Hi, a rental firm that hires out small handling robots wants a pneumatic two-jaw parallel gripper with rollers on its fingers. It picks up round parts and holds them centred while the station spins them for cleaning. Parts are 46 to 52 mm across and weigh up to 2.1 kg. They often hang with their axis upright, some dry and some oily, and I'd like the grip alone to hold twice the weight. The gripper comes over each part endways, so leave 1 mm of room all round. Hirers knock these things about, and the firm repairs them at a bench with hand tools.

Their cells are already taught. With the gripper's centreline pointing ahead, the part's centre sits 196 mm in front of the mounting face and 116 mm to one side, with its axis along that sideways direction. Keep that within 1 mm. The robot plate takes four M5 screws on 64 x 32 mm, with 8 mm locating sleeves on one diagonal. The body, without fingers and hose fittings, has to stay within 125 mm long with the jaws open, 50 mm wide and 60 mm high. Keep the whole thing under 1.6 kg. Air is 6 bar, sometimes 8, through 4 mm hose from their own valve. Jaws should move at 200 mm/s. They want a 24 V "open" signal on an A-coded M12 plug. They'll also fit short fingers of their own, and then both jaws together should close with 415 N at 6 bar.

We'd make 100 a year, and I'd like a works cost under 700 euros. We're a normal automation builder: sheet work, welding, printing, turning, grinding and milling in house, with outside firms for castings, mouldings, extrusions, heat treatment and coatings.

# The design

**What the side reach does to the grip**

The hard part is the reach. The part sits 196 mm ahead and 116 mm to one side, so every newton of grip twists the jaws in their guide two ways. The guide, the fingers and the usable force all follow from that.

The rollers cage the part across its axis, but along the axis only friction holds it. The part weighs 2.1 × 9.81 = 20.6 N, so the brief asks for 41 N of friction hold. Short fingers need 415 N from both jaws together.

**Moving both jaws from one piston**

Two sideways cylinders, one per jaw, would fit the length. They would still need a rack and pinion to keep the part's centre in place. A single piston on the centreline with a double wedge moves both jaws equally by itself, so I take that. At 45° the jaw travels as far as the piston.

A round piston of the area I want would be 41 mm across. It fits in 50 mm with 4.5 mm walls, but takes up the whole allowance. An oval of 46 x 34 mm gives 1,316 mm² in a body 42 mm wide with 4 mm walls. The price is a bore that must be milled and polished.

Closing pressure acts on the stem side: (1,316 − 79) mm² × 0.6 MPa = 742 N. The short-finger target is 56% of that. With friction of 0.1, the wedge passes 371 × 0.9/1.1 = 304 N to each jaw.

I use 608 sealed bearings, 22 mm across, as rollers. Each pair is 32.5 mm apart and the two rows are 55 mm apart when closed. A 46 mm part stops each jaw 2.4 mm from closed, and a 52 mm part at 5.7 mm. With 8 mm of stroke the open rollers clear a 56 mm circle, 2 mm all round the largest part.

**A plain guide under long fingers**

Rolling guides would waste less force, but they cost more and dislike knocks and dirt. The cost aim settles it: each jaw has a T-shaped steel foot, ground and greased, sliding directly in the hard-anodised housing. The channel is 22 mm wide and 11 mm high with a 12 mm mouth. The fitted play is about 0.035 mm, which at the rollers is 0.035 × 158/41 = 0.13 mm of tilt along the travel and 0.035 × 158/22 = 0.25 mm across it.

The worst part is the 52 mm one, with about 41 mm of foot left in the channel. Take 130 N at the rollers, 158 mm ahead of the guide's middle:
- The sideways couple puts 130 × 116/41 = 368 N on each of two walls.
- The tilting couple is 130 × 158/41 = 501 N. The wedge pulls the foot's inner end down and relieves it by about 360 N, leaving 141 N under the lips and 512 N on the floor.
- A tenth of all that is 139 N of friction, which leaves 165 N of the 304 N.

The foot doesn't bear right at its ends, which shortens these levers, so I count on 130 N. Each roller then carries 130/(2 × 0.90) = 72 N. Four of them hold 43 N along the axis on dry steel (0.15), but only 29 N with oil (0.1).

The jaws are 16MnCr5, milled soft, case hardened and ground. The wedge is the same steel, in one piece with its 10 mm stem. The stem runs in a bore 10.2 mm long in the housing. In closing, the thrust of a single hook crosses the axis inside that bore, so one blocked finger doesn't tip the piston. The piston therefore needs no guide band: its skirt stays 0.25 mm off the wall and only its O-ring touches.

**Housing and air**

The housing is milled from 7075-T6 bar. At 100 a year a casting would need tooling and still want all the same bores and guide faces cut. The base is 76 mm long and the guide block 96 mm, which leaves an overhang at each end for a switch. A milled cover closes the cylinder. At 8 bar its four M3 screws carry about 280 N each (1,382 mm² × 0.8 MPa / 4). The gasket lies in a closed bed 1.15 mm deep, so metal seats on metal and sets the squeeze.

At 200 mm/s a stroke takes 0.04 s and 10.5 cm³ of air. That is about 54 m/s in the 2.5 mm risers. Spare ports on the back and base are plugged.

**Fingers that can be mended**

One finger cut in a single piece would start as a block of about 30 x 125 x 176 mm, 1.9 kg even in aluminium. A bent tip would then scrap all of it. I split it into a bracket, a middle bar and a tip bar.

The bracket carries the sideways reach and is bulky, so it is 7075-T6. It stays solid, because pockets would leave it weak at 8 bar. The two bars are slim, so they are C45 steel; in aluminium they would spring three times as far. The middle bar is 15 x 14 mm and sees about 32 MPa at its front screw hole (130 N × 110 mm / 448 mm³). All three are milled.

Dowels take the turning load at each joint, about 410 N each at the bracket (130 × 119/38). At the jaw two 8 mm sleeves, 16 mm apart, take 130 × 116/16 = 940 N each. The firm's own short fingers use the same seats and two M5 screws.

Each bearing sits on a turned 42CrMo4 axle, over a shim that keeps the outer ring clear. A pressed axle would need a press to change a roller, so this one screws into the tip bar, with an M5 thread, a 4 mm hex socket and thread lock. The bending stress in its 3.7 mm neck is about 69 MPa (72 N × 4.8 mm / 5 mm³); the tightening load and the notch at its square step have yet to be added.

**Signal and hoses**

Two M5 swivel elbows take the 4 mm hoses. A 5 mm inductive switch is clamped in a slit bush under the right overhang, 0.5 mm below a small cam on the jaw. It signals open jaws, and the cam can be slid out to signal a gripped part instead. Its 198 mm lead ends in the M12 plug, with contacts 1, 3 and 4. The model rests the plug on the right finger; where it goes on the robot, and how long the lead must be, has to be asked of the firm.

**Putting it together**

Sleeves, stem ring and switch bushes go into the housing first. The greased jaws slide in from the ends. The wedge's stem enters its bore, and the jaws catch the hooks and draw it down as they close. The piston comes from below and is held by one M5 screw, then gasket and cover. Each finger is built on the bench and then set on its jaw, and the switch is clamped last. To change a finger, undo two screws. A tip bar comes off with one.

**Check**

- Parts 46 to 52 mm, 1 mm of room: met, with 2 mm round the largest. I estimate that a finger springs at most 1.2 mm at full force, inside the 2.4 mm left at 46 mm. To be tested.
- Holding twice 2.1 kg by grip alone: dry, 2.1 times by calculation, a thin margin to be tested, also for slow creep along the axis while the part spins. Oily, missed at 1.4 times; a full-weight oily part needs a shoulder resting on the rollers. To cure that, the rollers of each pair must sit 62 mm apart: at 52 mm each then carries 130/(2 × 0.546) = 119 N, which holds 48 N with oil, to be tested. The tip bars and the stroke grow with that, and the jaws too, to keep 41 mm of foot in the channel; all three have to be worked out.
- Taught position: drawn at 195.75 and 116 mm, with about 0.25 mm of play from the guide. The tolerances of housing, jaw, bracket and bars come on top and must be summed to show that it keeps within 1 mm.
- Robot plate, hose and plug: met, with M5 threads on 64 x 32 mm, 8 mm seats on one diagonal, elbows for 4 mm hose, and the 24 V "open" signal on contact 4 of an A-coded M12 plug.
- Body: met, 112 mm open, 44 mm wide over the sleeves on its back and 52 mm high over the sheet's screws. The longer stroke and jaws must make do with the 13 mm of length and 8 mm of height that are left.
- Mass: about 1.47 kg by estimate, which leaves 0.13 kg for the check valve and all that grows with the wider roller pairs. Whether that is enough has to be worked out with them.
- 200 mm/s: to be tested. With these heavy fingers the exhaust must be throttled.
- 415 N with short fingers: 2 × 304 N leaves the wedge before guide friction. To be tested.
- 8 bar: to be tested. Pockets in the bracket would save about 35 g a finger, but I estimate 144 MPa at their corners against a pulsating fatigue limit near 177 MPa under a thin anodic coat, and a thick hard coat would use up that margin. As the firm's air is sometimes at 8, the bracket is solid. Until it has passed a test at 8 bar, I'd run the long fingers at 6. That takes a regulator, which isn't in the model; we must ask the firm to fit one.
- Bench repair: met for whole fingers, tip bars and single rollers, which need only hex keys. A jaw is ground to suit its housing, so a worn one can't be changed alone. We'd have to sell a housing with fitted jaws and switch as a spare, and the firm moves the other parts across with hand tools.
- 700 euros: not costed; that must be done before release, check valve included. The plain guide, bought bearings, fingers from small blanks and single switch all serve it.

Three more points stay open. The rollers touch no more than 7 mm of the part's length, so a part with its axis level must be gripped close to its centre of mass; the firm has to say whether its cells do that. The guide is open, so it needs regular grease and no hosing down. Yet the station cleans parts in the grip, and we don't know how: if wet, the guide needs a shield and wipers, which aren't drawn. Nothing in the gripper keeps the grip if air is lost; the valve has to hold the pressure. A torn hose would still drop the part, so a pilot-operated check valve with a hand vent must sit directly on the closing port. Its place, its flow at 200 mm/s and its pilot line from the opening side have to be worked out, and how long it holds has to be tested.

**Before a heavy part hangs from these rollers**

The wider roller pairs and the check valve aren't in the model that follows. Both hold up its release.

design.py (build123d, millimetres) builds the pieces and their assembly, and ends with product, the parts list, where each made piece names the folder of its shop programs. Its other words: bodies: what moves as one, the first standing still; joins: how the copies of a body hold; joints: a tree, each at 0 in the pose drawn; flexible: thin and springy; stops: copies that meet at the end of a range; loops: pins that close a linkage; cables: drawn only; order: each copy with the way it comes from, and how far; show: about six seconds of the product at work; stands: false if it is held, hung or bolted down; mounted: what a wall, door or bench holds; along: threaded on before the wire is fixed; hosted: borne by the machine named in part_of; part_of: the larger machine; in_place: wound, tied or threaded where it sits; yearly: how many are made in a year; spec: the ratings, loads, sizes and flows of such a product; drives: what moves each axis; tools: tool points with their payload; harnesses: wires and cables with their ends, holds and runs, cut to length; tolerances: datums, sizes and fits that matter, by piece. Part 1 of 2:

FILE: design.py
"""Pneumatic two-jaw parallel gripper with offset roller fingers.

Gripper frame: X is the jaw travel, Z the piston axis from the base toward the fingertips, and Y leaves
the face with the air fittings. The jaws are closed."""
import math
from typing import NamedTuple

from build123d import *


PITCH = {2: 0.4, 2.5: 0.45, 3: 0.5, 5: 0.8}
DRILL_POINT = 140
LEAD_IN = 0.3
SEAL_RAMP = 30  # degrees of the lead-ins that an O-ring passes


class Bore(NamedTuple):
    """A drilled hole, with the thread (size, depth) and the counterbore (diameter, depth) at its mouth."""
    d: float
    depth: float
    tap: tuple = None
    seat: tuple = None
    lead: float = LEAD_IN


# Housing
LENGTH, WIDTH, HEIGHT = 96, 42, 49
BASE_LENGTH, OVERHANG_Z = 76, 25.5
END_WIDTH, TOP_WIDTH = 29, 27
BEVEL_Z = HEIGHT - (WIDTH - TOP_WIDTH) / 2
MOUNT_X, MOUNT_Y, SIDE_MOUNT_Z = 32, 16, 22
SLEEVE_D, SLEEVE_BORE, SLEEVE_LENGTH, SLEEVE_SEAT = 8, 5.3, 3.8, 2
SLEEVE_PLAY, SLEEVE_TIGHT = 0.01, 7.96  # the sleeves slip into standard 8 H7 seats; those that keep them are undersize
TOP_MOUNT = Bore(4.2, 28, seat=(8, 14), lead=0)
BASE_MOUNT = Bore(4.2, 23, tap=(5, 12))
BASE_MOUNT_SEATED = BASE_MOUNT._replace(seat=(SLEEVE_D, SLEEVE_SEAT))
SIDE_MOUNT = Bore(5.5, 22, seat=(9.5, 18))
BACK_MOUNT = Bore(5.5, 22, seat=(SLEEVE_TIGHT, SLEEVE_SEAT))

# Jaw guide: a square-shouldered T. The jaw's ground foot runs greased on the floor, on both walls and under both lips
FLOOR_Z, GUIDE_WIDTH, GUIDE_HEIGHT, MOUTH_WIDTH = 32, 22, 11, 12
GUIDE_PLAY = 0.03  # off each face of the foot, which is ground to suit its hard-coated housing: 0.035 of play in all
GUIDE_EDGE = 0.5  # chamfers of foot and lips, the jaw's lead-in and the radius at its neck
HOOK_PLAY, SIDE_GAP = 0.025, 0.2
NECK_WIDTH = MOUTH_WIDTH - 2 * SIDE_GAP
STROKE = 8  # of the piston and of each jaw

# Cylinder
OVAL_LENGTH, OVAL_WIDTH, OVAL_LEAD, CEILING_Z = 46, 34, 0.5, 23.5
GLAND_D, STEM_D, STEM_PLAY = 16, 10, 0.06  # the hard coat takes 0.025 of the play
STEM_CORD, STEM_GROOVE_D, STEM_GROOVE_WIDTH, STEM_RING_Z = 1.5, 12.4, 2, 23
WELL_LENGTH, WELL_R, WELL_Z = 46, 3.5, 30
PRESSURE, MOST_PRESSURE = 6, 8  # bar

# Air: the left ports open the jaws, the right ports close them
PORT_X, PORT_Z = 22.5, 11
PORT = Bore(4.2, 8, tap=(5, 6.6))
PORT_PLUG_SUNK = 0.2  # spare ports' plugs lie under the mounting faces
RISER_Y, RISER_D = 14, 2.5
FEED_WIDTH, FEED_DEPTH = 3, 1.5
CRESCENT_D, CRESCENT_HEIGHT, CRESCENT_REACH = 13.5, 1.5, 4.5

# Base cover: it seats on the housing's rim, round a closed bed that shuts the gasket in and sets its squeeze
COVER_LENGTH, COVER_THICK, COVER_GAP, COVER_SEAT_Z = 52, 4.8, 0.1, 5
COVER_Z = COVER_SEAT_Z - COVER_THICK
COVER_GROOVE_X, COVER_GROOVE_WIDTH, COVER_GROOVE_DEPTH = 15.5, 8, 1.7
COVER_SCREW_X, COVER_SCREW_Y = 16.5, 18
RECESS_LENGTH, RECESS_WIDTH, COVER_RECESS = 20, 18, 1.2  # for the piston's foot
GASKET_THICK, GASKET_ROOM, GASKET_LAND, GASKET_R, GASKET_PORT_D = 1.5, 1.15, 2.5, 3.2, 3
BED_Z = COVER_SEAT_Z + GASKET_ROOM
COVER_CLEAR = Bore(3.4, COVER_THICK, lead=0)
COVER_TAP = Bore(2.5, 9.5, tap=(3, 8), seat=(COVER_CLEAR.d, GASKET_ROOM), lead=0)
DIRECT_PORT = Bore(2.5, COVER_THICK, tap=(3, COVER_THICK), lead=0)

# Piston: the stem carries it, and only its ring touches the cylinder's wall
PISTON_Z = COVER_SEAT_Z - COVER_RECESS
PISTON_THICK, PISTON_PLAY, PISTON_FOOT_D, PISTON_FOOT = 11, 0.25, 16, 3.2
DISH_RIM, DISH_DEPTH, STEM_SEAT = 5, 3, 3.5
HUB_RING_Z = 6.2  # a second stem ring, which shuts the way through the screw hole
PISTON_CORD, RING_GLAND, RING_GROOVE, RING_Z = 2.5, 2.15, 3.2, 7
PISTON_CLEAR, PISTON_SINK_D, PISTON_SCREW_SUNK = 5.5, 11.6, 0.2
MAGNET_D, MAGNET_THICK, MAGNET_PLAY = 4, 2, 0.1  # for magnetic switches, of which none is fitted
GLAND_Z = PISTON_Z + PISTON_THICK - DISH_DEPTH + STROKE

# Wedge hook, its slanted faces measured square from the apex of the central prism. The thrust of one hook alone
# crosses the axis at z = 24 to 27, inside the stem's bore, so a single blocked finger doesn't tilt the piston
WEDGE_Z, WEDGE_HEIGHT, WEDGE_LENGTH, WEDGE_WIDTH, WEDGE_WEB = 30.5, 10, 40, 11.4, 5
WEDGE_ANGLE, APEX_Z, HOOK_FROM, HOOK_TO = 45, 42, 3.3, 7.3
STEM_LENGTH = WEDGE_Z - (PISTON_Z + PISTON_THICK - DISH_DEPTH - STEM_SEAT)
STEM_LEAD, TOE_LEAD, HOOK_ROOT_R = 0.5, 1, 0.5
SLOT_WIDTH, LIP_OPENING = WEDGE_WIDTH + 2 * SIDE_GAP, WEDGE_WEB + 2 * (HOOK_ROOT_R + SIDE_GAP)
HOOK_ROOM = 13  # wider than the jaw's neck with its radii, so that the slot's corners run out on the flat shoulders
STEM_TAP = Bore(4.2, 11, tap=(5, 9))

# Base jaw
JAW_TOP_Z = 46.5  # under the housing's top: the finger's tenon reaches down between the lips
JAW_INNER, JAW_NOSE_X, JAW_PAD_X, JAW_NOSE_Z = 1, 5, 18, 48.6  # the raised nose shuts the mouth under the cover sheet
JAW_SCREWS_X = (24, 40)
GREASE_X, GREASE_WIDTH, GREASE_DEPTH = 15.5, 3, 1
JAW_TAP = Bore(4.2, JAW_TOP_Z - FLOOR_Z, tap=(5, 12.5), seat=(SLEEVE_TIGHT, SLEEVE_SEAT))
CAM_SLOT_X, CAM_SLOT_WIDTH, CAM_SLOT_DEPTH, CAM_SLOT_R = 29, 9, 3.8, 3.2
CAM_SCREW_X = 45.5  # beyond the housing's end when the jaws are open, where a key reaches it
CAM_TAP = Bore(2.05, 4.6, tap=(2.5, 3.7), lead=0)

# Cover sheet
SHEET_LENGTH, SHEET_WIDTH, SHEET_THICK, SHEET_R = 34, 26.6, 0.8, 1.5
SHEET_SCREW_X, SHEET_SCREW_Y, SHEET_CLEAR = 12, 11, 2.4
SHEET_TAP = Bore(1.6, 4.6, tap=(2, 3.9), lead=0)

# Proximity switch, its bracket and its lead
SWITCH_X, SWITCH_D, SWITCH_LENGTH, SWITCH_SUNK = 43, 5, 18, 0.2
BUSH_D, BUSH_PLAY, BUSH_BORE, BUSH_LENGTH, BUSH_SLIT = 7, 0.08, 4.9, 5.3, 1
BUSH_SEAT = Bore(5.5, FLOOR_Z - OVERHANG_Z, seat=(BUSH_D, 5.5))
CLAMP_Z, CLAMP_SCREW_LENGTH = 28.7, 5
CLAMP_TAP = Bore(2.5, 20, tap=(3, 19), seat=(4.5, 12), lead=0)
LEAD_D, TAIL_LENGTH, TAIL_BEND_R, TAIL_BEND, TAIL_RUN = 2.5, 2.5, 6.5, 108, 4
POTTING_X, POTTING_Z = 39, 6.5
POTTING = [(-8, 0), (-6, 4), (0, 6.2), (7, 6), (12, 3.8), (16, 2.4), (18, 0)]  # y, radius

# Switch cam: its nose stands over the switch with the jaws open; slid outward, it signals a gripped part
CAM_NOSE, CAM_TAIL, CAM_WIDTH, CAM_THICK, CAM_HEIGHT = 3.5, 2.4, 8.8, 1, 3.5
CAM_ADJUST, CAM_CLEAR = 6, 2.8
CAM_REACH = CAM_SCREW_X + STROKE - SWITCH_X + CAM_NOSE / 2

LABEL_LENGTH, LABEL_WIDTH, LABEL_THICK, LABEL_Z = 41, 12, 0.25, 34.3

# Finger bracket
FINGER_X, FINGER_WIDTH = 30, 15
BRACKET_BACK_Z, BRACKET_FRONT_Z, BRACKET_TOP_Y, KNEE_Y, BRACKET_SLOPE = 52.5, 101.5, 95, 75.5, 23
FOOT_TOP_Y, FOOT_BOTTOM_Y = 11, -NECK_WIDTH / 2
WEB_ROOT_R = 3  # where the solid web carries the grip into the foot
FOOT_SEAT_Z, FOOT_HEAD_SEAT, M5_CLEAR, M5_HEAD_SEAT = 54, 9, 5.5, 10
FOOT_HOLE = Bore(M5_CLEAR, FOOT_SEAT_Z - JAW_TOP_Z, seat=(SLEEVE_D, SLEEVE_SEAT))
BAR_SCREW_PITCH, BAR_DOWEL_PITCH = 18, 38
BAR_JOINT_Z = (BRACKET_BACK_Z + BRACKET_FRONT_Z) / 2
DOWEL_D, DOWEL_TIGHT, DOWEL_SLIP, DOWEL_LENGTH, DOWEL_SET = 6, 5.98, 6.04, 20, 10
BRACKET_TAP = Bore(4.2, 12, tap=(5, 10))
BRACKET_DOWEL = Bore(3, 13, seat=(DOWEL_TIGHT, DOWEL_SET))  # the dowel is pressed down to the step

# Middle bar
BAR_HEIGHT, BAR_END_Z, BAR_RELIEF, BAR_RELIEF_DEPTH = 14, 147, 5.5, 1
BAR_TOP_Y = BRACKET_TOP_Y + BAR_HEIGHT
LAP_Z, LAP_DOWEL_PITCH, LAP_DOWEL_SUNK = 133, 19, 1
BAR_HOLE = Bore(M5_CLEAR, BAR_HEIGHT, seat=(M5_HEAD_SEAT, 5.5))
LAP_HOLE = Bore(M5_CLEAR, BAR_HEIGHT, seat=(M5_HEAD_SEAT, 7.8))
BAR_DOWEL = Bore(DOWEL_SLIP, BAR_HEIGHT)

# Tip bar and rollers
TIP_BACK_Z, TIP_SEAT_Z, TIP_SHOULDER_Z, TIP_END_Z = 117, 151.5, 165.5, 222
TIP_TOP_Y, TONGUE_TOP_Y, TONGUE_BOTTOM_Y = 119.5, 112, 107
TIP_OUTER_X, TIP_FACET = 39, 0.8
LEDGE_X, LEDGE_Z, LEDGE_R, SCALLOP_X, SCALLOP_FLAT, SCALLOP_MOUTH, SCALLOP_R = 20.5, 171, 2.2, 25, 12, 28, 6.5
NOSE_INNER, NOSE_OUTER = 3, 1.5
ROLLER_X, ROLLERS_Z = 27.5, (179.5, 212)
LAP_TAP = Bore(4.2, TIP_TOP_Y - BAR_TOP_Y, tap=(5, TIP_TOP_Y - BAR_TOP_Y))
LAP_DOWEL = Bore(DOWEL_SLIP, TIP_TOP_Y - BAR_TOP_Y)
BAR_LAP_DOWEL = Bore(BRACKET_DOWEL.d, BAR_HEIGHT, seat=(DOWEL_TIGHT, DOWEL_LENGTH + LAP_DOWEL_SUNK - LAP_DOWEL.depth))  # stepped likewise
ROLLER_BORE, ROLLER_D, ROLLER_WIDTH = 8, 22, 7  # bearing 608
INNER_RING_D, OUTER_RING_BORE, SEAL_SUNK, SEAL_THICK = 11.6, 19.2, 0.3, 0.8
SHIM_D, SHIM_THICK = 12, 0.5
AXLE_HEAD_D, AXLE_HEAD, AXLE_DISH_D, AXLE_DISH = 11, 1.8, 6.4, 0.7
AXLE_KEY, AXLE_KEY_DEPTH, AXLE_NECK_D, AXLE_NECK, AXLE_GAP = 4, 3, 3.7, 1, 0.2
AXLE_HOLE = Bore(4.2, TONGUE_TOP_Y - TONGUE_BOTTOM_Y, tap=(5, TONGUE_TOP_Y - TONGUE_BOTTOM_Y))

# Push-in elbows, M5 to 4 mm hose
ELBOW_FLATS, ELBOW_HEX, ELBOW_THREAD, ELBOW_KNEE, ELBOW_ARM, ELBOW_BORE, HOSE_D = 10, 4.5, 4, 20.5, 16, 2.4, 4
ELBOW_SPIGOT_D, ELBOW_SPIGOT, ELBOW_SEAL_D, ELBOW_SEAL, ELBOW_SEAL_ROOM = 6, 11, 7.8, 1, 0.8
ELBOW_SWIVEL = {-1: 13, 1: 29}

PLUG_LENGTH, PLUG_NUT_D, PLUG_GRIP_D, PLUG_PIN_CIRCLE = 38, 14, 11.6, 5
PLUG_KEY, PLUG_PINS = 45, {1: 90, 3: 270, 4: 180}  # degrees about the axis from mouth to lead; contact 2 is left out
PLUG_FACE, PLUG_SWING, PLUG_RISE = (48.6, 119.7, 102.8), 16, 10

FOOT_FRONT_Z = BRACKET_FRONT_Z - (KNEE_Y - FOOT_BOTTOM_Y) * math.tan(math.radians(BRACKET_SLOPE))
LEAN = Rot(0, 0, -90) * Rot(90 + math.degrees(math.atan2(TONGUE_BOTTOM_Y - FOOT_BOTTOM_Y, TIP_END_Z - FOOT_FRONT_Z)), 0, 0)
POSE = Pos(0, 0, -(LEAN * Pos(0, FOOT_BOTTOM_Y, FOOT_FRONT_Z)).position.Z) * LEAN

SIDES = (1, -1)
X, Y, Z = Vector(1, 0, 0), Vector(0, 1, 0), Vector(0, 0, 1)
ON_BASE = (Align.CENTER, Align.CENTER, Align.MIN)


def facing(point, normal):
    """A place whose own Z points along normal."""
    return Plane(origin=point, z_dir=normal).location


def corners(x, y):
    return [(x, y), (-x, y), (-x, -y), (x, -y)]


def outline(points, plane=Plane.XY):
    """A closed sketch through (u, v) or (u, v, corner radius)."""
    with BuildSketch() as sketch:
        with BuildLine():
            Polyline([p[:2] for p in points], close=True)
        make_face()
        for u, v, radius in (p for p in points if len(p) == 3):
            fillet(sketch.vertices().sort_by_distance((u, v, 0))[0], radius)
    return plane * sketch.sketch


def turned(profile):
    """A solid of revolution about Z through (radius, z)."""
    with BuildPart() as part:
        revolve(outline(profile, Plane.XZ), Axis.Z)
    return part.part


def drill(bore, points, normal):
    """Cuts a Bore into the open part at each point of a face that looks along normal."""
    steps = [s for s in (bore.seat, bore.tap) if s]
    if not steps or bore.depth > steps[-1][1]:
        steps.append((bore.d, bore.depth))
    profile, z = [(0, 0)], -bore.lead
    if bore.lead:
        profile.append((steps[0][0] / 2 + bore.lead, 0))
    for d, depth in steps:
        profile += [(d / 2, z), (d / 2, -depth)]
        z = -depth
    profile.append((0, z - bore.d / 2 / math.tan(math.radians(DRILL_POINT / 2))))
    cutter = turned(profile)
    with Locations([facing(p, normal) for p in points]):
        add(cutter, mode=Mode.SUBTRACT)


def oval(grow, z):
    """The cylinder's outline, larger by grow all round."""
    with BuildSketch(Plane.XY.offset(z)) as sketch:
        SlotOverall(OVAL_LENGTH + 2 * grow, OVAL_WIDTH + 2 * grow)
    return sketch.sketch


def ramp(rise):
    """The length of an O-ring's lead-in."""
    return rise / math.tan(math.radians(SEAL_RAMP))


def gasket_bed(grow, z):
    """The gasket's outer edge, larger by grow all round."""
    with BuildSketch(Plane.XY.offset(z)) as sketch:
        RectangleRounded(COVER_LENGTH + 2 * grow, 2 * (COVER_SCREW_Y + grow), GASKET_R + grow)
        add(oval(OVAL_LEAD + GASKET_LAND + grow, 0))
    return sketch.sketch


def both_sides(side):
    """The points of one side and of its mirror image."""
    return side + [(-u, *rest) for u, *rest in reversed(side)]


# One side of the channel and of the jaw, (y, z) from the channel's floor
CHANNEL_SIDE = [(GUIDE_WIDTH / 2, 0), (GUIDE_WIDTH / 2, GUIDE_HEIGHT), (MOUTH_WIDTH / 2 + GUIDE_EDGE, GUIDE_HEIGHT),
                (MOUTH_WIDTH / 2, GUIDE_HEIGHT + GUIDE_EDGE), (MOUTH_WIDTH / 2, HEIGHT - FLOOR_Z)]
JAW_FLANK, JAW_SOLE, JAW_SHOULDER = GUIDE_WIDTH / 2 - GUIDE_PLAY, GUIDE_PLAY, GUIDE_HEIGHT - GUIDE_PLAY
JAW_SIDE = [(JAW_FLANK - GUIDE_EDGE, JAW_SOLE), (JAW_FLANK, JAW_SOLE + GUIDE_EDGE), (JAW_FLANK, JAW_SHOULDER - GUIDE_EDGE),
            (JAW_FLANK - GUIDE_EDGE, JAW_SHOULDER), (NECK_WIDTH / 2, JAW_SHOULDER, GUIDE_EDGE), (NECK_WIDTH / 2, JAW_NOSE_Z - FLOOR_Z)]


def slant(side, origin_z):
    """A plane through the wedge's apex, parallel to its hook on that side; its X runs down the slope."""
    a = math.radians(WEDGE_ANGLE)
    return Plane((0, 0, APEX_Z - origin_z), x_dir=(side * math.sin(a), 0, -math.cos(a)),
                 z_dir=(side * math.cos(a), 0, math.sin(a)))


def toward_riser(side_x, side_y, beyond):
    """The point that lies so far beyond the cylinder wall, on the radius to an air riser."""
    centre = Vector(side_x * (OVAL_LENGTH - OVAL_WIDTH) / 2, 0)
    point = centre + (Vector(side_x * PORT_X, side_y * RISER_Y) - centre).normalized() * (OVAL_WIDTH / 2 + beyond)
    return point.X, point.Y


HOUSING_PLAN = [(s * x / 2, s * y / 2) for s in SIDES for x, y in
                ((BASE_LENGTH, -WIDTH), (LENGTH, -END_WIDTH), (LENGTH, END_WIDTH), (BASE_LENGTH, WIDTH))]
OPEN_RISER = Bore(RISER_D, PORT_Z - COVER_SEAT_Z, lead=0)
CLOSE_RISER = Bore(RISER_D, CEILING_Z - COVER_SEAT_Z, lead=0)


def make_housing():
    with BuildPart() as part:
        extrude(outline(HOUSING_PLAN), HEIGHT)
        for s in SIDES:
            bevel = [(s * WIDTH / 2, BEVEL_Z), (s * WIDTH / 2, HEIGHT), (s * TOP_WIDTH / 2, HEIGHT)]
            extrude(outline(bevel, Plane.YZ), LENGTH / 2, both=True, mode=Mode.SUBTRACT)
        with Locations([(s * (LENGTH + BASE_LENGTH) / 4, 0) for s in SIDES]):
            Box((LENGTH - BASE_LENGTH) / 2, WIDTH, OVERHANG_Z, align=ON_BASE, mode=Mode.SUBTRACT)
        Box(COVER_LENGTH + 2 * COVER_GAP, WIDTH, COVER_SEAT_Z, align=ON_BASE, mode=Mode.SUBTRACT)

        # Gasket bed and cylinder, with the gland that guides the stem and stops the piston
        extrude(gasket_bed(COVER_GAP, COVER_SEAT_Z), GASKET_ROOM, mode=Mode.SUBTRACT)
        extrude(oval(0, COVER_SEAT_Z), CEILING_Z - COVER_SEAT_Z, mode=Mode.SUBTRACT)
        extrude(oval(OVAL_LEAD, BED_Z), ramp(OVAL_LEAD), taper=SEAL_RAMP, mode=Mode.SUBTRACT)
        with Locations((0, 0, GLAND_Z)):
            Cylinder(GLAND_D / 2, CEILING_Z - GLAND_Z, align=ON_BASE)

        # Jaw channel, and the well that the wedge sinks into
        extrude(Pos(0, 0, FLOOR_Z) * outline(both_sides(CHANNEL_SIDE), Plane.YZ), LENGTH / 2, both=True, mode=Mode.SUBTRACT)
        with BuildSketch(Plane.XY.offset(WELL_Z)):
            RectangleRounded(WELL_LENGTH, MOUTH_WIDTH, WELL_R)
        extrude(amount=FLOOR_Z - WELL_Z, mode=Mode.SUBTRACT)
        drill(Bore(STEM_D, WELL_Z - GLAND_Z), [(0, 0, WELL_Z)], Z)
        with Locations((0, 0, STEM_RING_Z)):
            Cylinder(STEM_GROOVE_D / 2, STEM_GROOVE_WIDTH, mode=Mode.SUBTRACT)

        # Air: ports, risers, feeds under the piston and crescents above it
        for s in SIDES:
            drill(PORT, [(x, s * WIDTH / 2, PORT_Z) for x in (PORT_X, -PORT_X)], s * Y)
            drill(OPEN_RISER, [(-PORT_X, s * RISER_Y, COVER_SEAT_Z)], -Z)
            drill(CLOSE_RISER, [(PORT_X, s * RISER_Y, COVER_SEAT_Z)], -Z)
            riser, inside = Vector(-PORT_X, s * RISER_Y), Vector(toward_riser(-1, s, -FEED_WIDTH))
            with BuildSketch(Plane.XY.offset(BED_Z)):
                SlotCenterPoint((riser + inside) / 2, riser, FEED_WIDTH)
            extrude(amount=FEED_DEPTH, mode=Mode.SUBTRACT)
            with Locations((*toward_riser(1, s, CRESCENT_REACH - CRESCENT_D / 2), CEILING_Z - CRESCENT_HEIGHT)):
                Cylinder(CRESCENT_D / 2, CRESCENT_HEIGHT, align=ON_BASE, mode=Mode.SUBTRACT)

        # Mounting from the base, from the jaw side and across
        drill(TOP_MOUNT, [(x, y, HEIGHT) for x, y in corners(MOUNT_X, MOUNT_Y)], Z)
        drill(BASE_MOUNT_SEATED, [(s * MOUNT_X, s * MOUNT_Y, 0) for s in SIDES], -Z)
        drill(BASE_MOUNT, [(s * MOUNT_X, -s * MOUNT_Y, 0) for s in SIDES], -Z)
        drill(SIDE_MOUNT, [(s * MOUNT_X, WIDTH / 2, SIDE_MOUNT_Z) for s in SIDES], Y)
        drill(BACK_MOUNT, [(s * MOUNT_X, -WIDTH / 2, SIDE_MOUNT_Z) for s in SIDES], -Y)

        # Covers and switch brackets
        drill(COVER_TAP, [(x, y, COVER_SEAT_Z) for x, y in corners(COVER_SCREW_X, COVER_SCREW_Y)], -Z)
        drill(SHEET_TAP, [(x, y, HEIGHT) for x, y in corners(SHEET_SCREW_X, SHEET_SCREW_Y)], Z)
        drill(BUSH_SEAT, [(s * SWITCH_X, 0, OVERHANG_Z) for s in SIDES], -Z)
        drill(CLAMP_TAP, [(s * SWITCH_X, WIDTH / 2, CLAMP_Z) for s in SIDES], Y)
    return part.part


def make_base_cover():
    with BuildPart() as part:
        Box(COVER_LENGTH, WIDTH, COVER_THICK, align=ON_BASE)
        with Locations([(s * COVER_GROOVE_X, 0) for s in SIDES]):
            Box(COVER_GROOVE_WIDTH, WIDTH, COVER_GROOVE_DEPTH, align=ON_BASE, mode=Mode.SUBTRACT)
        with BuildSketch(Plane.XY.offset(COVER_THICK)):
            SlotOverall(RECESS_LENGTH, RECESS_WIDTH)
        extrude(amount=-COVER_RECESS, mode=Mode.SUBTRACT)
        drill(COVER_CLEAR, [(x, y, COVER_THICK) for x, y in corners(COVER_SCREW_X, COVER_SCREW_Y)], Z)
        drill(DIRECT_PORT, [(s * PORT_X, s * RISER_Y, DIRECT_PORT.depth) for s in SIDES], Z)
    return part.part


def make_cover_gasket():
    with BuildPart() as part:
        with BuildSketch():
            add(gasket_bed(0, 0))
            add(oval(OVAL_LEAD, 0), mode=Mode.SUBTRACT)
            with Locations(corners(COVER_SCREW_X, COVER_SCREW_Y)):
                Circle(COVER_CLEAR.d / 2, mode=Mode.SUBTRACT)
            with Locations(corners(PORT_X, RISER_Y)):
                Circle(GASKET_PORT_D / 2, mode=Mode.SUBTRACT)
        extrude(amount=GASKET_THICK)
    return part.part


def make_piston():
    with BuildPart() as part:
        extrude(oval(-PISTON_PLAY, PISTON_FOOT), PISTON_THICK - PISTON_FOOT)
        chamfer(part.edges().filter_by(Plane.XY), LEAD_IN)
        Cylinder(PISTON_FOOT_D / 2, PISTON_FOOT, align=ON_BASE)
        groove_z = RING_Z - RING_GROOVE / 2
        extrude(oval(0, groove_z) - oval(-RING_GLAND, groove_z), RING_GROOVE, mode=Mode.SUBTRACT)
        extrude(oval(-DISH_RIM, PISTON_THICK), -DISH_DEPTH, mode=Mode.SUBTRACT)
        floor = PISTON_THICK - DISH_DEPTH
        drill(Bore(PISTON_CLEAR, floor, seat=(STEM_D, STEM_SEAT)), [(0, 0, floor)], Z)
        with Locations((0, 0, HUB_RING_Z)):
            Cylinder(STEM_GROOVE_D / 2, STEM_GROOVE_WIDTH, mode=Mode.SUBTRACT)
        drill(Bore(PISTON_CLEAR, floor - STEM_SEAT, lead=(PISTON_SINK_D - PISTON_CLEAR) / 2), [(0, 0, 0)], -Z)
        with Locations([(s * COVER_GROOVE_X, 0, PISTON_FOOT) for s in SIDES]):
            Cylinder((MAGNET_D + MAGNET_PLAY) / 2, MAGNET_THICK + MAGNET_PLAY, align=ON_BASE, mode=Mode.SUBTRACT)
    return part.part


def hook_x(z):
    """How far the hook's outer face lies from the axis, at z above the wedge's shoulder."""
    a = math.radians(WEDGE_ANGLE)
    return HOOK_TO / math.cos(a) + (APEX_Z - WEDGE_Z - z) * math.tan(a)


WEDGE_TOE = (hook_x(0) - WEDGE_LENGTH / 2) / math.tan(math.radians(WEDGE_ANGLE))
WEDGE_SIDE = [(WEDGE_LENGTH / 2, 0), (WEDGE_LENGTH / 2, WEDGE_TOE), (hook_x(WEDGE_HEIGHT), WEDGE_HEIGHT)]
WEDGE_PLAN = both_sides([(WEDGE_LENGTH / 2 - TOE_LEAD, -WEDGE_WIDTH / 2), (WEDGE_LENGTH / 2, TOE_LEAD - WEDGE_WIDTH / 2),
                         (WEDGE_LENGTH / 2, WEDGE_WIDTH / 2 - TOE_LEAD), (WEDGE_LENGTH / 2 - TOE_LEAD, WEDGE_WIDTH / 2)])


def make_wedge_hook():
    with BuildPart() as part:
        # Shoulder, toe and its two chamfers point each hook on all four sides, so that it finds its slot
        extrude(outline(both_sides(WEDGE_SIDE), Plane.XZ), WEDGE_WIDTH, both=True)
        extrude(outline(WEDGE_PLAN), WEDGE_HEIGHT, dir=Z, mode=Mode.INTERSECT)
        for s in SIDES:
            with BuildSketch(slant(s, WEDGE_Z).location * Plane.YZ.location):
                with Locations([(t * (WEDGE_WEB + WEDGE_WIDTH) / 2, HOOK_FROM / 2) for t in SIDES]):
                    RectangleRounded(WEDGE_WIDTH, HOOK_FROM, HOOK_ROOT_R)
            extrude(amount=WEDGE_LENGTH, both=True, mode=Mode.SUBTRACT)
        with BuildSketch():
            Circle((STEM_D - STEM_PLAY) / 2)
        extrude(amount=ramp(STEM_LEAD) - STEM_LENGTH)
        fillet(part.edges().filter_by(GeomType.CIRCLE).filter_by(Plane.XY).sort_by(Axis.Z)[1], HOOK_ROOT_R)
        extrude(part.faces().sort_by(Axis.Z)[0], ramp(STEM_LEAD), taper=SEAL_RAMP)
        drill(STEM_TAP, [(0, 0, -STEM_LENGTH)], -Z)
    return part.part


def jaw_lead(low, high):
    """(x, across) along the jaw between two of its faces, with the lead-in at its inner end."""
    return [(LENGTH / 2, low), (LENGTH / 2, high), (JAW_INNER + GUIDE_EDGE, high), (JAW_INNER, high - GUIDE_EDGE),
            (JAW_INNER, low + GUIDE_EDGE), (JAW_INNER + GUIDE_EDGE, low)]


def make_base_jaw():
    top, nose, step = JAW_TOP_Z - FLOOR_Z, JAW_NOSE_Z - FLOOR_Z, JAW_PAD_X - GUIDE_EDGE
    heel, _, *foot = jaw_lead(JAW_SOLE, JAW_SHOULDER)
    side = [heel, (LENGTH / 2, top), (step, top), (step, nose), (JAW_NOSE_X, nose), (JAW_NOSE_X, JAW_SHOULDER), *foot]
    with BuildPart() as part:
        extrude(outline(both_sides(JAW_SIDE), Plane.YZ), LENGTH / 2, dir=X)
        extrude(outline(side, Plane.XZ), WIDTH / 2, both=True, mode=Mode.INTERSECT)
        extrude(outline(jaw_lead(-JAW_FLANK, JAW_FLANK)), nose, dir=Z, mode=Mode.INTERSECT)

        # Slanted T-slot: room for the wedge's prism, its web and its hook; the keyseat cutter leaves no corner radius
        for width, start, end in ((SLOT_WIDTH, -WEDGE_HEIGHT, SIDE_GAP), (LIP_OPENING, 0, HOOK_TO),
                                  (HOOK_ROOM, HOOK_FROM - HOOK_PLAY, HOOK_TO + HOOK_PLAY)):
            with Locations(slant(1, FLOOR_Z).offset(start)):
                Box(LENGTH, width, end - start, align=ON_BASE, mode=Mode.SUBTRACT)

        # The grease groove across the sole also blunts the slot's lips where they run out
        with BuildSketch(Plane.XZ):
            with Locations((GREASE_X, 0)):
                RectangleRounded(GREASE_WIDTH, 2 * GREASE_DEPTH, HOOK_ROOT_R)
        extrude(amount=GUIDE_WIDTH / 2, both=True, mode=Mode.SUBTRACT)

        with BuildSketch():
            with Locations((LENGTH / 2, 0)):
                RectangleRounded(LENGTH - 2 * CAM_SLOT_X, CAM_SLOT_WIDTH, CAM_SLOT_R)
        cam_slot = extrude(amount=CAM_SLOT_DEPTH, mode=Mode.PRIVATE)
        add(cam_slot.fillet(HOOK_ROOT_R, cam_slot.edges().group_by(Axis.Z)[-1]), mode=Mode.SUBTRACT)
        drill(CAM_TAP, [(CAM_SCREW_X, 0, CAM_SLOT_DEPTH)], -Z)
        drill(JAW_TAP, [(x, 0, top) for x in JAW_SCREWS_X], Z)
    return part.part


def make_switch_cam():
    nose = CAM_NOSE - CAM_REACH
    side = [(-CAM_REACH, 0), (-CAM_REACH, -CAM_HEIGHT), (nose, -CAM_HEIGHT), (nose, -CAM_THICK),
            (CAM_TAIL, -CAM_THICK), (CAM_TAIL, 0)]
    with BuildPart() as part:
        extrude(outline(side, Plane.XZ), CAM_WIDTH / 2, both=True)
        chamfer(part.edges().filter_by(Axis.X).group_by(Axis.Z)[-1], LEAD_IN)
        with BuildSketch():
            with Locations((-CAM_ADJUST / 2, 0)):
                SlotCenterToCenter(CAM_ADJUST, CAM_CLEAR)
        extrude(amount=-CAM_THICK, mode=Mode.SUBTRACT)
    return part.part


def make_cover_sheet():
    with BuildPart() as part:
        with BuildSketch():
            RectangleRounded(SHEET_LENGTH, SHEET_WIDTH, SHEET_R)
            with Locations(corners(SHEET_SCREW_X, SHEET_SCREW_Y)):
                Circle(SHEET_CLEAR / 2, mode=Mode.SUBTRACT)
        extrude(amount=SHEET_THICK)
    return part.part


def ring(outside, inside, length, edge=0.0):
    """A ring or pin on z = 0, with both outer edges chamfered."""
    with BuildPart() as part:
        Cylinder(outside / 2, length, align=ON_BASE)
        if edge:
            chamfer(part.edges().filter_by(GeomType.CIRCLE), edge)
        if inside:
            Hole(inside / 2)
    return part.part


def make_centring_sleeve():
    return ring(SLEEVE_D - SLEEVE_PLAY, SLEEVE_BORE, SLEEVE_LENGTH, LEAD_IN)


def make_sensor_bracket():
    with BuildPart() as part:
        add(ring(BUSH_D - BUSH_PLAY, BUSH_BORE, BUSH_LENGTH, LEAD_IN))
        Box(BUSH_D, BUSH_SLIT, BUSH_LENGTH, align=(Align.MIN, Align.CENTER, Align.MIN), mode=Mode.SUBTRACT)
    return part.part


def make_label():
    with BuildPart() as part:
        with BuildSketch():
            SlotOverall(LABEL_LENGTH, LABEL_WIDTH)
        extrude(amount=LABEL_THICK)
    return part.part


def slope_z(y):
    """Height of the bracket's sloping edge over the jaw's top."""
    return BRACKET_FRONT_Z - JAW_TOP_Z - (KNEE_Y - y) * math.tan(math.radians(BRACKET_SLOPE))


PAD = BRACKET_BACK_Z - JAW_TOP_Z
BRACKET_OUTLINE = [(FOOT_BOTTOM_Y, 0), (NECK_WIDTH / 2, 0), (NECK_WIDTH / 2, PAD), (BRACKET_TOP_Y, PAD),
                   (BRACKET_TOP_Y, slope_z(KNEE_Y)), (KNEE_Y, slope_z(KNEE_Y)), (FOOT_BOTTOM_Y, slope_z(FOOT_BOTTOM_Y))]


def make_right_finger_bracket():
    joint = BAR_JOINT_Z - JAW_TOP_Z
    with BuildPart() as part:
        extrude(outline(BRACKET_OUTLINE, Plane.YZ.offset(JAW_PAD_X - FINGER_X)), LENGTH / 2 - JAW_PAD_X, dir=X)
        for s in SIDES:
            face = Plane.YZ.offset(s * FINGER_WIDTH / 2)
            with BuildSketch(face):
                with Locations((FOOT_TOP_Y, 0)):
                    Rectangle(BRACKET_TOP_Y, BRACKET_FRONT_Z, align=Align.MIN)
            extrude(amount=FINGER_WIDTH, dir=s * X, mode=Mode.SUBTRACT)
            root = part.edges().filter_by(Axis.Z).sort_by_distance((s * FINGER_WIDTH / 2, FOOT_TOP_Y, PAD))[0]
            fillet(root, WEB_ROOT_R)
        drill(FOOT_HOLE, [(x - FINGER_X, 0, 0) for x in JAW_SCREWS_X], -Z)
        with Locations([(x - FINGER_X, 0, FOOT_HOLE.depth) for x in JAW_SCREWS_X]):
            Cylinder(FOOT_HEAD_SEAT / 2, slope_z(FOOT_TOP_Y), align=ON_BASE, mode=Mode.SUBTRACT)
        drill(BRACKET_TAP, [(0, BRACKET_TOP_Y, joint + s * BAR_SCREW_PITCH / 2) for s in SIDES], Y)
        drill(BRACKET_DOWEL, [(0, BRACKET_TOP_Y, joint + s * BAR_DOWEL_PITCH / 2) for s in SIDES], Y)
    return part.part


def make_left_finger_bracket():
    with BuildPart() as part:
        mirror(make_right_finger_bracket(), Plane.YZ)
    return part.part


BAR_LENGTH = BAR_END_Z - BRACKET_BACK_Z
BAR_SCREWS_Z = [BAR_JOINT_Z - s * BAR_SCREW_PITCH / 2 for s in SIDES]
BAR_DOWELS_Z = [BAR_JOINT_Z - s * BAR_DOWEL_PITCH / 2 for s in SIDES]
LAP_DOWELS_Z = [LAP_Z - s * LAP_DOWEL_PITCH / 2 for s in SIDES]


def make_finger_middle_bar():
    with BuildPart() as part:
        Box(FINGER_WIDTH, BAR_HEIGHT, BAR_LENGTH, align=(Align.CENTER, Align.MIN, Align.MIN))
        chamfer(part.edges().filter_by(Plane.XZ), LEAD_IN)
        drill(BAR_HOLE, [(0, BAR_HEIGHT, z - BRACKET_BACK_Z) for z in BAR_SCREWS_Z], Y)
        drill(LAP_HOLE, [(0, 0, LAP_Z - BRACKET_BACK_Z)], -Y)
        drill(BAR_DOWEL, [(0, BAR_HEIGHT, z - BRACKET_BACK_Z) for z in BAR_DOWELS_Z], Y)
        drill(BAR_DOWEL, [(0, 0, z - BRACKET_BACK_Z) for z in BAR_DOWELS_Z], -Y)
        drill(BAR_LAP_DOWEL, [(0, BAR_HEIGHT, z - BRACKET_BACK_Z) for z in LAP_DOWELS_Z], Y)
        with Locations((0, BAR_HEIGHT, BAR_LENGTH)):
            Box(FINGER_WIDTH, 2 * BAR_RELIEF_DEPTH, 2 * BAR_RELIEF, mode=Mode.SUBTRACT)
    return part.part


# Plan of the right tip bar, (z, x) from the lap screw; the scallop between the rollers clears the workpiece
GRIP_Z, TIP_INNER_X = sum(ROLLERS_Z) / 2, FINGER_X - FINGER_WIDTH / 2
TIP_PLAN = [(z - LAP_Z, x - FINGER_X, *r) for z, x, *r in (
    (TIP_BACK_Z, TIP_INNER_X), (LEDGE_Z - 1, TIP_INNER_X, LEDGE_R), (LEDGE_Z, LEDGE_X),
    (GRIP_Z - SCALLOP_MOUTH / 2, LEDGE_X), (GRIP_Z - SCALLOP_FLAT / 2, SCALLOP_X, SCALLOP_R),
    (GRIP_Z + SCALLOP_FLAT / 2, SCALLOP_X, SCALLOP_R), (GRIP_Z + SCALLOP_MOUTH / 2, LEDGE_X),
    (TIP_END_Z - NOSE_INNER, LEDGE_X), (TIP_END_Z, LEDGE_X + NOSE_INNER), (TIP_END_Z, TIP_OUTER_X - NOSE_OUTER),
    (TIP_END_Z - NOSE_OUTER, TIP_OUTER_X), (TIP_BACK_Z, TIP_OUTER_X))]


def make_right_finger_tip_bar():
    bottom, tongue, top = (y - BAR_TOP_Y for y in (TONGUE_BOTTOM_Y, TONGUE_TOP_Y, TIP_TOP_Y))
    outer, length = TIP_OUTER_X - FINGER_X, TIP_END_Z - TIP_BACK_Z
    with BuildPart() as part:
        extrude(outline(TIP_PLAN, Plane.ZX.offset(bottom)), top - bottom, dir=Y)
        with Locations((0, 0, TIP_SEAT_Z - LAP_Z)):
            Box(2 * FINGER_WIDTH, top, length, align=(Align.CENTER, Align.MAX, Align.MAX), mode=Mode.SUBTRACT)
        with Locations((0, tongue, TIP_SHOULDER_Z - LAP_Z)):
            Box(2 * FINGER_WIDTH, top, length, align=(Align.CENTER, Align.MIN, Align.MIN), mode=Mode.SUBTRACT)
        extrude(outline([(outer, tongue), (outer, top), (outer - TIP_FACET, top)]), length, both=True, mode=Mode.SUBTRACT)
        drill(LAP_TAP, [(0, top, 0)], Y)
        drill(LAP_DOWEL, [(0, top, z - LAP_Z) for z in LAP_DOWELS_Z], Y)
        drill(LAP_DOWEL, [(0, 0, z - LAP_Z) for z in LAP_DOWELS_Z], -Y)
        drill(AXLE_HOLE, [(ROLLER_X - FINGER_X, tongue, z - LAP_Z) for z in ROLLERS_Z], Y)
    return part.part


def make_left_finger_tip_bar():
    with BuildPart() as part:
        mirror(make_right_finger_tip_bar(), Plane.YZ)
    return part.part


# The axle from its tip to its head, (radius, z); the head clamps inner ring and shim on the tongue
AXLE_JOURNAL = ROLLER_WIDTH + SHIM_THICK - AXLE_GAP
AXLE_LENGTH = AXLE_JOURNAL + AXLE_HOLE.depth
AXLE_THREAD_R, AXLE_THREAD_Z = AXLE_HOLE.tap[0] / 2, -AXLE_JOURNAL - AXLE_NECK
AXLE_PROFILE = [(AXLE_THREAD_R - LEAD_IN, -AXLE_LENGTH), (AXLE_THREAD_R, LEAD_IN - AXLE_LENGTH), (AXLE_THREAD_R, AXLE_THREAD_Z),
                (AXLE_NECK_D / 2, AXLE_THREAD_Z), (AXLE_NECK_D / 2, -AXLE_JOURNAL),
                (ROLLER_BORE / 2 - LEAD_IN, -AXLE_JOURNAL), (ROLLER_BORE / 2, LEAD_IN - AXLE_JOURNAL), (ROLLER_BORE / 2, 0),
                (AXLE_HEAD_D / 2, 0), (AXLE_HEAD_D / 2, AXLE_HEAD)]


def make_roller_axle():
    dish = [(AXLE_DISH_D / 2, AXLE_HEAD), (AXLE_DISH_D / 2 - AXLE_DISH, AXLE_HEAD - AXLE_DISH), (0, AXLE_HEAD - AXLE_DISH)]
    with BuildPart() as part:
        revolve(outline([(0, -AXLE_LENGTH), *AXLE_PROFILE, *dish], Plane.XZ), Axis.Z)
        with BuildSketch(Plane.XY.offset(AXLE_HEAD - AXLE_DISH)):
            RegularPolygon(AXLE_KEY / 2, 6, major_radius=False)
        extrude(amount=-AXLE_KEY_DEPTH, mode=Mode.SUBTRACT)
    return part.part


# Bought parts; rubber seals have their free section and reach into what squeezes them

def make_roller_inner_ring():
    with BuildPart() as part:
        add(ring(INNER_RING_D, ROLLER_BORE, ROLLER_WIDTH))
        chamfer(part.edges().filter_by(GeomType.CIRCLE).group_by(SortBy.RADIUS)[0], LEAD_IN)
    return part.part


def make_roller_outer_ring():
    inset = SEAL_SUNK + SEAL_THICK
    with BuildPart() as part:
        add(ring(ROLLER_D, OUTER_RING_BORE, ROLLER_WIDTH))
        fillet(part.edges().filter_by(GeomType.CIRCLE).group_by(SortBy.RADIUS)[-1], 0.5)
        add(Pos(0, 0, inset) * ring(OUTER_RING_BORE, INNER_RING_D + 0.06, ROLLER_WIDTH - 2 * inset))
    return part.part


def make_roller_seal():
    return ring(OUTER_RING_BORE, INNER_RING_D + 0.06, SEAL_THICK)


def make_roller_shim():
    return ring(SHIM_D, ROLLER_BORE + 0.1, SHIM_THICK)


def make_dowel():
    return ring(DOWEL_D, 0, DOWEL_LENGTH, 0.6)


def make_magnet():
    return ring(MAGNET_D, 0, MAGNET_THICK, 0.15)


def make_stem_ring():
    with BuildPart() as part:
        Torus((STEM_D + STEM_CORD) / 2, STEM_CORD / 2)
    return part.part


def make_piston_ring():
    path = oval(-RING_GLAND / 2, 0).wire()
    with BuildPart() as part:
        with BuildSketch(Plane(path @ 0, z_dir=path % 0)):
            Circle(PISTON_CORD / 2)
        sweep(path=path)
    return part.part


def screw(d, length, head, key, key_depth):
    """A screw with its shank toward -Z; head is its (radius, z) from the shank up, key its socket across flats."""
    tip, top = 0.12 * d, head[-1][1]
    with BuildPart() as part:
        add(turned([(0, -length), (d / 2 - tip, -length), (d / 2, tip - length), *head, (0, top)]))
        with BuildSketch(Plane.XY.offset(top)):
            RegularPolygon(key / 2, 6, major_radius=False)
        extrude(amount=-key_depth, mode=Mode.SUBTRACT)
    return part.part


def make_finger_screw():
    return screw(5, 16, [(2.5, 0), (4.25, 0), (4.25, 4.5), (3.85, 5)], 4, 2.75)


def make_piston_screw():
    return screw(5, 12, [(2.5, -3.1), (5.6, 0)], 3, 2.2)


def make_cover_screw():
    return screw(3, 10, [(1.5, 0), (2.85, 0), (2.85, 0.4), (2.3, 1.2), (1.5, 1.65)], 2, 1)


def make_cam_screw():
    return screw(2.5, 4, [(1.25, 0), (2.35, 0), (2.35, 0.35), (1.9, 1), (1.2, 1.4)], 1.5, 0.9)


def make_sheet_screw():
    return screw(2, 4, [(1, 0), (1.9, 0), (1.9, 1.8), (1.7, 2)], 1.5, 1.1)


def make_clamp_screw():
    return screw(3, CLAMP_SCREW_LENGTH, [(1.5, 0)], 1.5, 1.2)


def make_side_port_plug():
    return screw(5, 5, [(2.5, 0)], 2.5, 2)


def make_base_port_plug():
    return screw(3, 3, [(1.5, 0)], 1.5, 1.2)


def make_elbow_base():
    with BuildPart() as part:
        with BuildSketch():
            RegularPolygon(ELBOW_FLATS / 2, 6, major_radius=False)
        extrude(amount=ELBOW_HEX)
        r = ELBOW_FLATS / 2 - 0.1
        add(turned([(0, 0), (r, 0), (r + 1, 0.6), (r + 1, ELBOW_HEX - 0.6), (r, ELBOW_HEX), (0, ELBOW_HEX)]), mode=Mode.INTERSECT)
        with Locations((0, 0, -ELBOW_THREAD)):
            Cylinder(PORT.tap[0] / 2, ELBOW_THREAD, align=ON_BASE)
        Cylinder(ELBOW_SPIGOT_D / 2, ELBOW_SPIGOT, align=ON_BASE)
        add(ring(ELBOW_SEAL_D + 1, PORT.tap[0], ELBOW_SEAL_ROOM), mode=Mode.SUBTRACT)
        Hole(ELBOW_BORE / 2)
    return part.part


def make_elbow_seal():
    return ring(ELBOW_SEAL_D, PORT.tap[0], ELBOW_SEAL)


def make_elbow_body():
    """Stands on the port's face along Z; the hose mouth looks along X."""
    knee = facing((0, 0, ELBOW_KNEE), X)
    column = [(0, ELBOW_HEX), (4.9, ELBOW_HEX), (4.9, 14.5), (3.7, 16), (3.7, ELBOW_KNEE), (0, ELBOW_KNEE)]
    arm = [(0, 0), (3.8, 0), (3.8, 6), (4.5, 7), (4.5, ELBOW_ARM - 2), (3.4, ELBOW_ARM - 2), (3.4, ELBOW_ARM - 1.4),
           (4.3, ELBOW_ARM - 1.4), (4.3, ELBOW_ARM - 0.4), (3.9, ELBOW_ARM), (0, ELBOW_ARM)]
    way = [(0, -1.5), (1.5, -1.5), (1.5, 4), (HOSE_D / 2, 4), (HOSE_D / 2, ELBOW_ARM), (0, ELBOW_ARM)]
    with BuildPart() as part:
        add(turned(column))
        with Locations(Pos(0, 0, ELBOW_KNEE) * Rot(0, 0, 180)):
            Sphere(3.9)
        add(knee * turned(arm))
        add(knee * turned(way), mode=Mode.SUBTRACT)
        Cylinder(ELBOW_BORE / 2, ELBOW_KNEE, align=ON_BASE, mode=Mode.SUBTRACT)
        Cylinder(ELBOW_SPIGOT_D / 2, ELBOW_SPIGOT, align=ON_BASE, mode=Mode.SUBTRACT)
    return part.part


def make_proximity_switch():
    return ring(SWITCH_D, 0, SWITCH_LENGTH, LEAD_IN)


def tail_path():
    """The potted start of the lead, from the switch's rear face."""
    with BuildLine(Plane.YZ) as path:
        first = Line((0, 0), (0, -TAIL_LENGTH))
        a = math.radians(TAIL_BEND)
        end = (TAIL_BEND_R * (1 - math.cos(a)), -TAIL_LENGTH - TAIL_BEND_R * math.sin(a))
        bend = TangentArc(first @ 1, end, tangent=first % 1)
        Line(bend @ 1, bend @ 1 + (bend % 1) * TAIL_RUN)
    return Wire(path.line.edges())


def make_switch_tail():
    with BuildPart() as part:
        with BuildSketch():
            Circle(LEAD_D / 2)
        sweep(path=tail_path())
        add(turned([(0, 0), (SWITCH_D / 2 - LEAD_IN, 0), (LEAD_D / 2 + 0.2, 0.3 - TAIL_LENGTH), (0, 0.3 - TAIL_LENGTH)]))
    return part.part


SWITCH_REAR = Vector(SWITCH_X, 0, FLOOR_Z - SWITCH_SUNK - SWITCH_LENGTH)


def make_lead_potting():
    with BuildPart() as part:
        with BuildSketch():
            with BuildLine():
                skin = Spline([(-r, y) for y, r in POTTING], tangents=[(-1, 0), (1, 0)])
                Line(skin @ 1, skin @ 0)
            make_face()
        revolve(axis=Axis.Y)
        split(bisect_by=Plane.YZ.offset(BASE_LENGTH / 2 - POTTING_X))
        add(Pos(SWITCH_REAR - Vector(POTTING_X, 0, POTTING_Z)) * make_switch_tail(), mode=Mode.SUBTRACT)
    return part.part


# The plug's parts lie along Z, from its mouth at z = 0 back to the lead

def make_plug_nut():
    nut = PLUG_NUT_D / 2
    with BuildPart() as part:
        add(turned([(4.9, 0), (5.3, 0), (6, 1.6), (6, 9.5), (nut - 0.7, 9.5), (nut, 10.2), (nut, 14), (nut - 1, 15), (4.9, 15)]))
        with BuildSketch(Plane.XY.offset(15)):
            RegularPolygon(5.5, 6, major_radius=False)
            Circle(nut - 1, mode=Mode.INTERSECT)
            Circle(4.9, mode=Mode.SUBTRACT)
        extrude(amount=4.5)
        add(Pos(0, 0, 15) * ring(10.8, 9.8, 8.5))
    return part.part


def make_plug_body():
    grip = PLUG_GRIP_D / 2
    with BuildPart() as part:
        add(turned([(0, 8), (4.1, 8), (4.1, 0), (4.9, 0), (4.9, 25.5), (grip, 25.5, 0.6), (grip, 33, 2), (2.4, 34),
                    (1.7, PLUG_LENGTH), (0, PLUG_LENGTH)]))
        with PolarLocations(4.1, 1, PLUG_KEY):
            Cylinder(0.7, 8, align=ON_BASE)
    return part.part


def make_plug_pin():
    return turned([(0, 1.5), (0.3, 1.5), (0.5, 1.9), (0.5, 8), (0, 8)])


def at(x, y, z):
    return [round(v, 4) for v in (POSE * Pos(x, y, z)).position]


def way(direction):
    return [round(v, 7) for v in (LEAN * Pos(direction)).position]

ROLLERS = [(s * ROLLER_X, z) for s in SIDES for z in ROLLERS_Z]
ROLLER_Y = TONGUE_TOP_Y + SHIM_THICK
HALF_TURNS = (Rot(0, 0, 0), Rot(0, 0, 180))
PLUG = Pos(PLUG_FACE) * Rot(0, PLUG_SWING - 90, 0) * Rot(PLUG_RISE, 0, 0)
ELBOWS = [Pos(s * PORT_X, WIDTH / 2, PORT_Z) * Rot(0, 90 + ELBOW_SWIVEL[s], 0) * Rot(-90, 0, 0) for s in SIDES]

if __name__ == "__main__":
    jaw, cam, sleeve, bush = make_base_jaw(), make_switch_cam(), make_centring_sleeve(), make_sensor_bracket()
    bar, axle, dowel, shim = make_finger_middle_bar(), make_roller_axle(), make_dowel(), make_roller_shim()
    inner_ring, outer_ring, seal = make_roller_inner_ring(), make_roller_outer_ring(), make_roller_seal()
    finger_screw, cover_screw, sheet_screw = make_finger_screw(), make_cover_screw(), make_sheet_screw()
    cam_screw, clamp_screw, magnet, pin = make_cam_screw(), make_clamp_screw(), make_magnet(), make_plug_pin()
    side_plug, base_plug, stem_ring = make_side_port_plug(), make_base_port_plug(), make_stem_ring()
    elbow_base, elbow_body, elbow_seal = make_elbow_base(), make_elbow_body(), make_elbow_seal()
    cam_z = FLOOR_Z + CAM_SLOT_DEPTH
    seals_y = (ROLLER_Y + SEAL_SUNK, ROLLER_Y + ROLLER_WIDTH - SEAL_SUNK - SEAL_THICK)

    assembly = Compound(children=[
        POSE * make_housing(),  # Housing-1
        POSE * Pos(0, 0, COVER_Z) * make_base_cover(),  # Base cover-1
        POSE * Pos(0, 0, COVER_SEAT_Z + (GASKET_ROOM - GASKET_THICK) / 2) * make_cover_gasket(),  # Cover gasket-1
        *[POSE * facing((x, y, COVER_Z + COVER_GROOVE_DEPTH), -Z) * cover_screw for x, y in corners(COVER_SCREW_X, COVER_SCREW_Y)],  # Cover screw, thread lock
        *[POSE * facing((s * PORT_X, s * RISER_Y, COVER_Z + PORT_PLUG_SUNK), -Z) * base_plug for s in SIDES],  # Base port plug
        *[POSE * facing((s * PORT_X, PORT_PLUG_SUNK - WIDTH / 2, PORT_Z), -Y) * side_plug for s in SIDES],  # Side port plug
        *[POSE * Pos(0, 0, z) * stem_ring for z in (STEM_RING_Z, PISTON_Z + HUB_RING_Z)],  # Stem O-ring
        POSE * Pos(0, 0, PISTON_Z) * make_piston(),  # Piston-1
        POSE * Pos(0, 0, PISTON_Z + RING_Z) * make_piston_ring(),  # Piston O-ring-1
        *[POSE * Pos(s * COVER_GROOVE_X, 0, PISTON_Z + PISTON_FOOT + MAGNET_PLAY) * magnet for s in SIDES],  # Magnet
        POSE * facing((0, 0, PISTON_Z + PISTON_SCREW_SUNK), -Z) * make_piston_screw(),  # Piston screw, thread lock-1
        POSE * Pos(0, 0, WEDGE_Z) * make_wedge_hook(),  # Wedge hook-1
        *[POSE * turn * Pos(0, 0, FLOOR_Z) * jaw for turn in HALF_TURNS],  # Base jaw
        *[POSE * turn * Pos(CAM_SCREW_X, 0, cam_z) * cam for turn in HALF_TURNS],  # Switch cam
        *[POSE * facing((s * CAM_SCREW_X, 0, cam_z - CAM_THICK), -Z) * cam_screw for s in SIDES],  # Cam screw, thread lock
        POSE * Pos(0, 0, HEIGHT) * make_cover_sheet(),  # Cover sheet-1
        *[POSE * Pos(x, y, HEIGHT + SHEET_THICK) * sheet_screw for x, y in corners(SHEET_SCREW_X, SHEET_SCREW_Y)],  # Sheet screw, thread lock
        *[POSE * turn * Pos(SWITCH_X, 0, OVERHANG_Z + BUSH_SEAT.seat[1] - BUSH_LENGTH) * bush for turn in HALF_TURNS],  # Sensor bracket
        *[POSE * facing((s * SWITCH_X, (BUSH_D - BUSH_PLAY) / 2 + CLAMP_SCREW_LENGTH, CLAMP_Z), Y) * clamp_screw for s in SIDES],  # Clamp screw, thread lock
        POSE * Pos(SWITCH_REAR) * make_proximity_switch(),  # Proximity switch-1
        POSE * Pos(SWITCH_REAR) * make_switch_tail(),  # Switch tail-1
        POSE * Pos(POTTING_X, 0, POTTING_Z) * make_lead_potting(),  # Lead potting-1
        POSE * PLUG * make_plug_body(),  # Plug body-1
        POSE * PLUG * make_plug_nut(),  # Plug nut-1
        *[POSE * PLUG * Rot(0, 0, a) * Pos(PLUG_PIN_CIRCLE / 2, 0, 0) * pin for a in PLUG_PINS.values()],  # Plug pin
        *[POSE * place * elbow_base for place in ELBOWS],  # Elbow base
        *[POSE * place * elbow_body for place in ELBOWS],  # Elbow body
        *[POSE * place * Pos(0, 0, (ELBOW_SEAL_ROOM - ELBOW_SEAL) / 2) * elbow_seal for place in ELBOWS],  # Elbow sealing washer
        POSE * Pos(0, WIDTH / 2, LABEL_Z) * Rot(-90, 0, 0) * make_label(),  # Label-1
        *[POSE * Pos(s * x, 0, JAW_TOP_Z - SLEEVE_SEAT) * sleeve for s in SIDES for x in JAW_SCREWS_X],  # Centring sleeve
        *[POSE * facing((s * MOUNT_X, SLEEVE_SEAT - WIDTH / 2, SIDE_MOUNT_Z), -Y) * sleeve for s in SIDES],  # Centring sleeve
        POSE * Pos(FINGER_X, 0, JAW_TOP_Z) * make_right_finger_bracket(),  # Right finger bracket-1
        POSE * Pos(-FINGER_X, 0, JAW_TOP_Z) * make_left_finger_bracket(),  # Left finger bracket-1
        *[POSE * Pos(s * FINGER_X, BRACKET_TOP_Y, BRACKET_BACK_Z) * bar for s in SIDES],  # Finger middle bar
        POSE * Pos(FINGER_X, BAR_TOP_Y, LAP_Z) * make_right_finger_tip_bar(),  # Right finger tip bar-1
        POSE * Pos(-FINGER_X, BAR_TOP_Y, LAP_Z) * make_left_finger_tip_bar(),  # Left finger tip bar-1
        *[POSE * Pos(s * x, 0, FOOT_SEAT_Z) * finger_screw for s in SIDES for x in JAW_SCREWS_X],  # Foot screw, thread lock
        *[POSE * facing((s * FINGER_X, BAR_TOP_Y - BAR_HOLE.seat[1], z), Y) * finger_screw for s in SIDES for z in BAR_SCREWS_Z],  # Bar screw, thread lock
        *[POSE * facing((s * FINGER_X, BRACKET_TOP_Y + LAP_HOLE.seat[1], LAP_Z), -Y) * finger_screw for s in SIDES],  # Lap screw, thread lock
        *[POSE * facing((s * FINGER_X, BRACKET_TOP_Y - DOWEL_SET, z), Y) * dowel for s in SIDES for z in BAR_DOWELS_Z],  # Dowel
        *[POSE * facing((s * FINGER_X, TIP_TOP_Y - LAP_DOWEL_SUNK, z), -Y) * dowel for s in SIDES for z in LAP_DOWELS_Z],  # Dowel
        *[POSE * facing((x, TONGUE_TOP_Y, z), Y) * shim for x, z in ROLLERS],  # Roller shim
        *[POSE * facing((x, ROLLER_Y, z), Y) * inner_ring for x, z in ROLLERS],  # Roller inner ring
        *[POSE * facing((x, ROLLER_Y, z), Y) * outer_ring for x, z in ROLLERS],  # Roller outer ring
        *[POSE * facing((x, y, z), Y) * seal for x, z in ROLLERS for y in seals_y],  # Roller seal
        *[POSE * facing((x, ROLLER_Y + ROLLER_WIDTH, z), Y) * axle for x, z in ROLLERS],  # Roller axle, thread lock
    ])


def copies(piece, *numbers):
    return [f"{piece}-{n}" for n in numbers]


def put(names, direction, travel, **more):
    return {"put": names, "from": way(direction), "travel": travel, **more}


def made(folder, material, finish):
    return {"folder": folder, "material": material, "finish": finish}


def roller_parts(n):
    return [f"Roller outer ring-{n}", *copies("Roller seal", 2 * n - 1, 2 * n)]


def finger_parts(n, hand):
    pair = (2 * n - 1, 2 * n)
    return [f"{hand} finger bracket-1", f"{hand} finger tip bar-1", *copies("Dowel", *(k + 4 for k in pair)),
            *[f"{piece}-{n}" for piece in ("Base jaw", "Switch cam", "Cam screw, thread lock", "Finger middle bar", "Lap screw, thread lock")],
            *[f"{piece}-{k}" for k in pair for piece in
              ("Centring sleeve", "Foot screw, thread lock", "Bar screw, thread lock", "Dowel", "Roller shim", "Roller inner ring", "Roller axle, thread lock")]]


def finger_joins(n, hand):
    return [join for k in (2 * n - 1, 2 * n) for join in (
        [f"Centring sleeve-{k}", f"Base jaw-{n}", "press"], [f"Dowel-{k}", f"{hand} finger bracket-1", "press"],
        [f"Dowel-{k + 4}", f"Finger middle bar-{n}", "press"])]


def jaw_parts(n):
    return [f"Base jaw-{n}", *copies("Centring sleeve", 2 * n - 1, 2 * n), f"Switch cam-{n}", f"Cam screw, thread lock-{n}"]
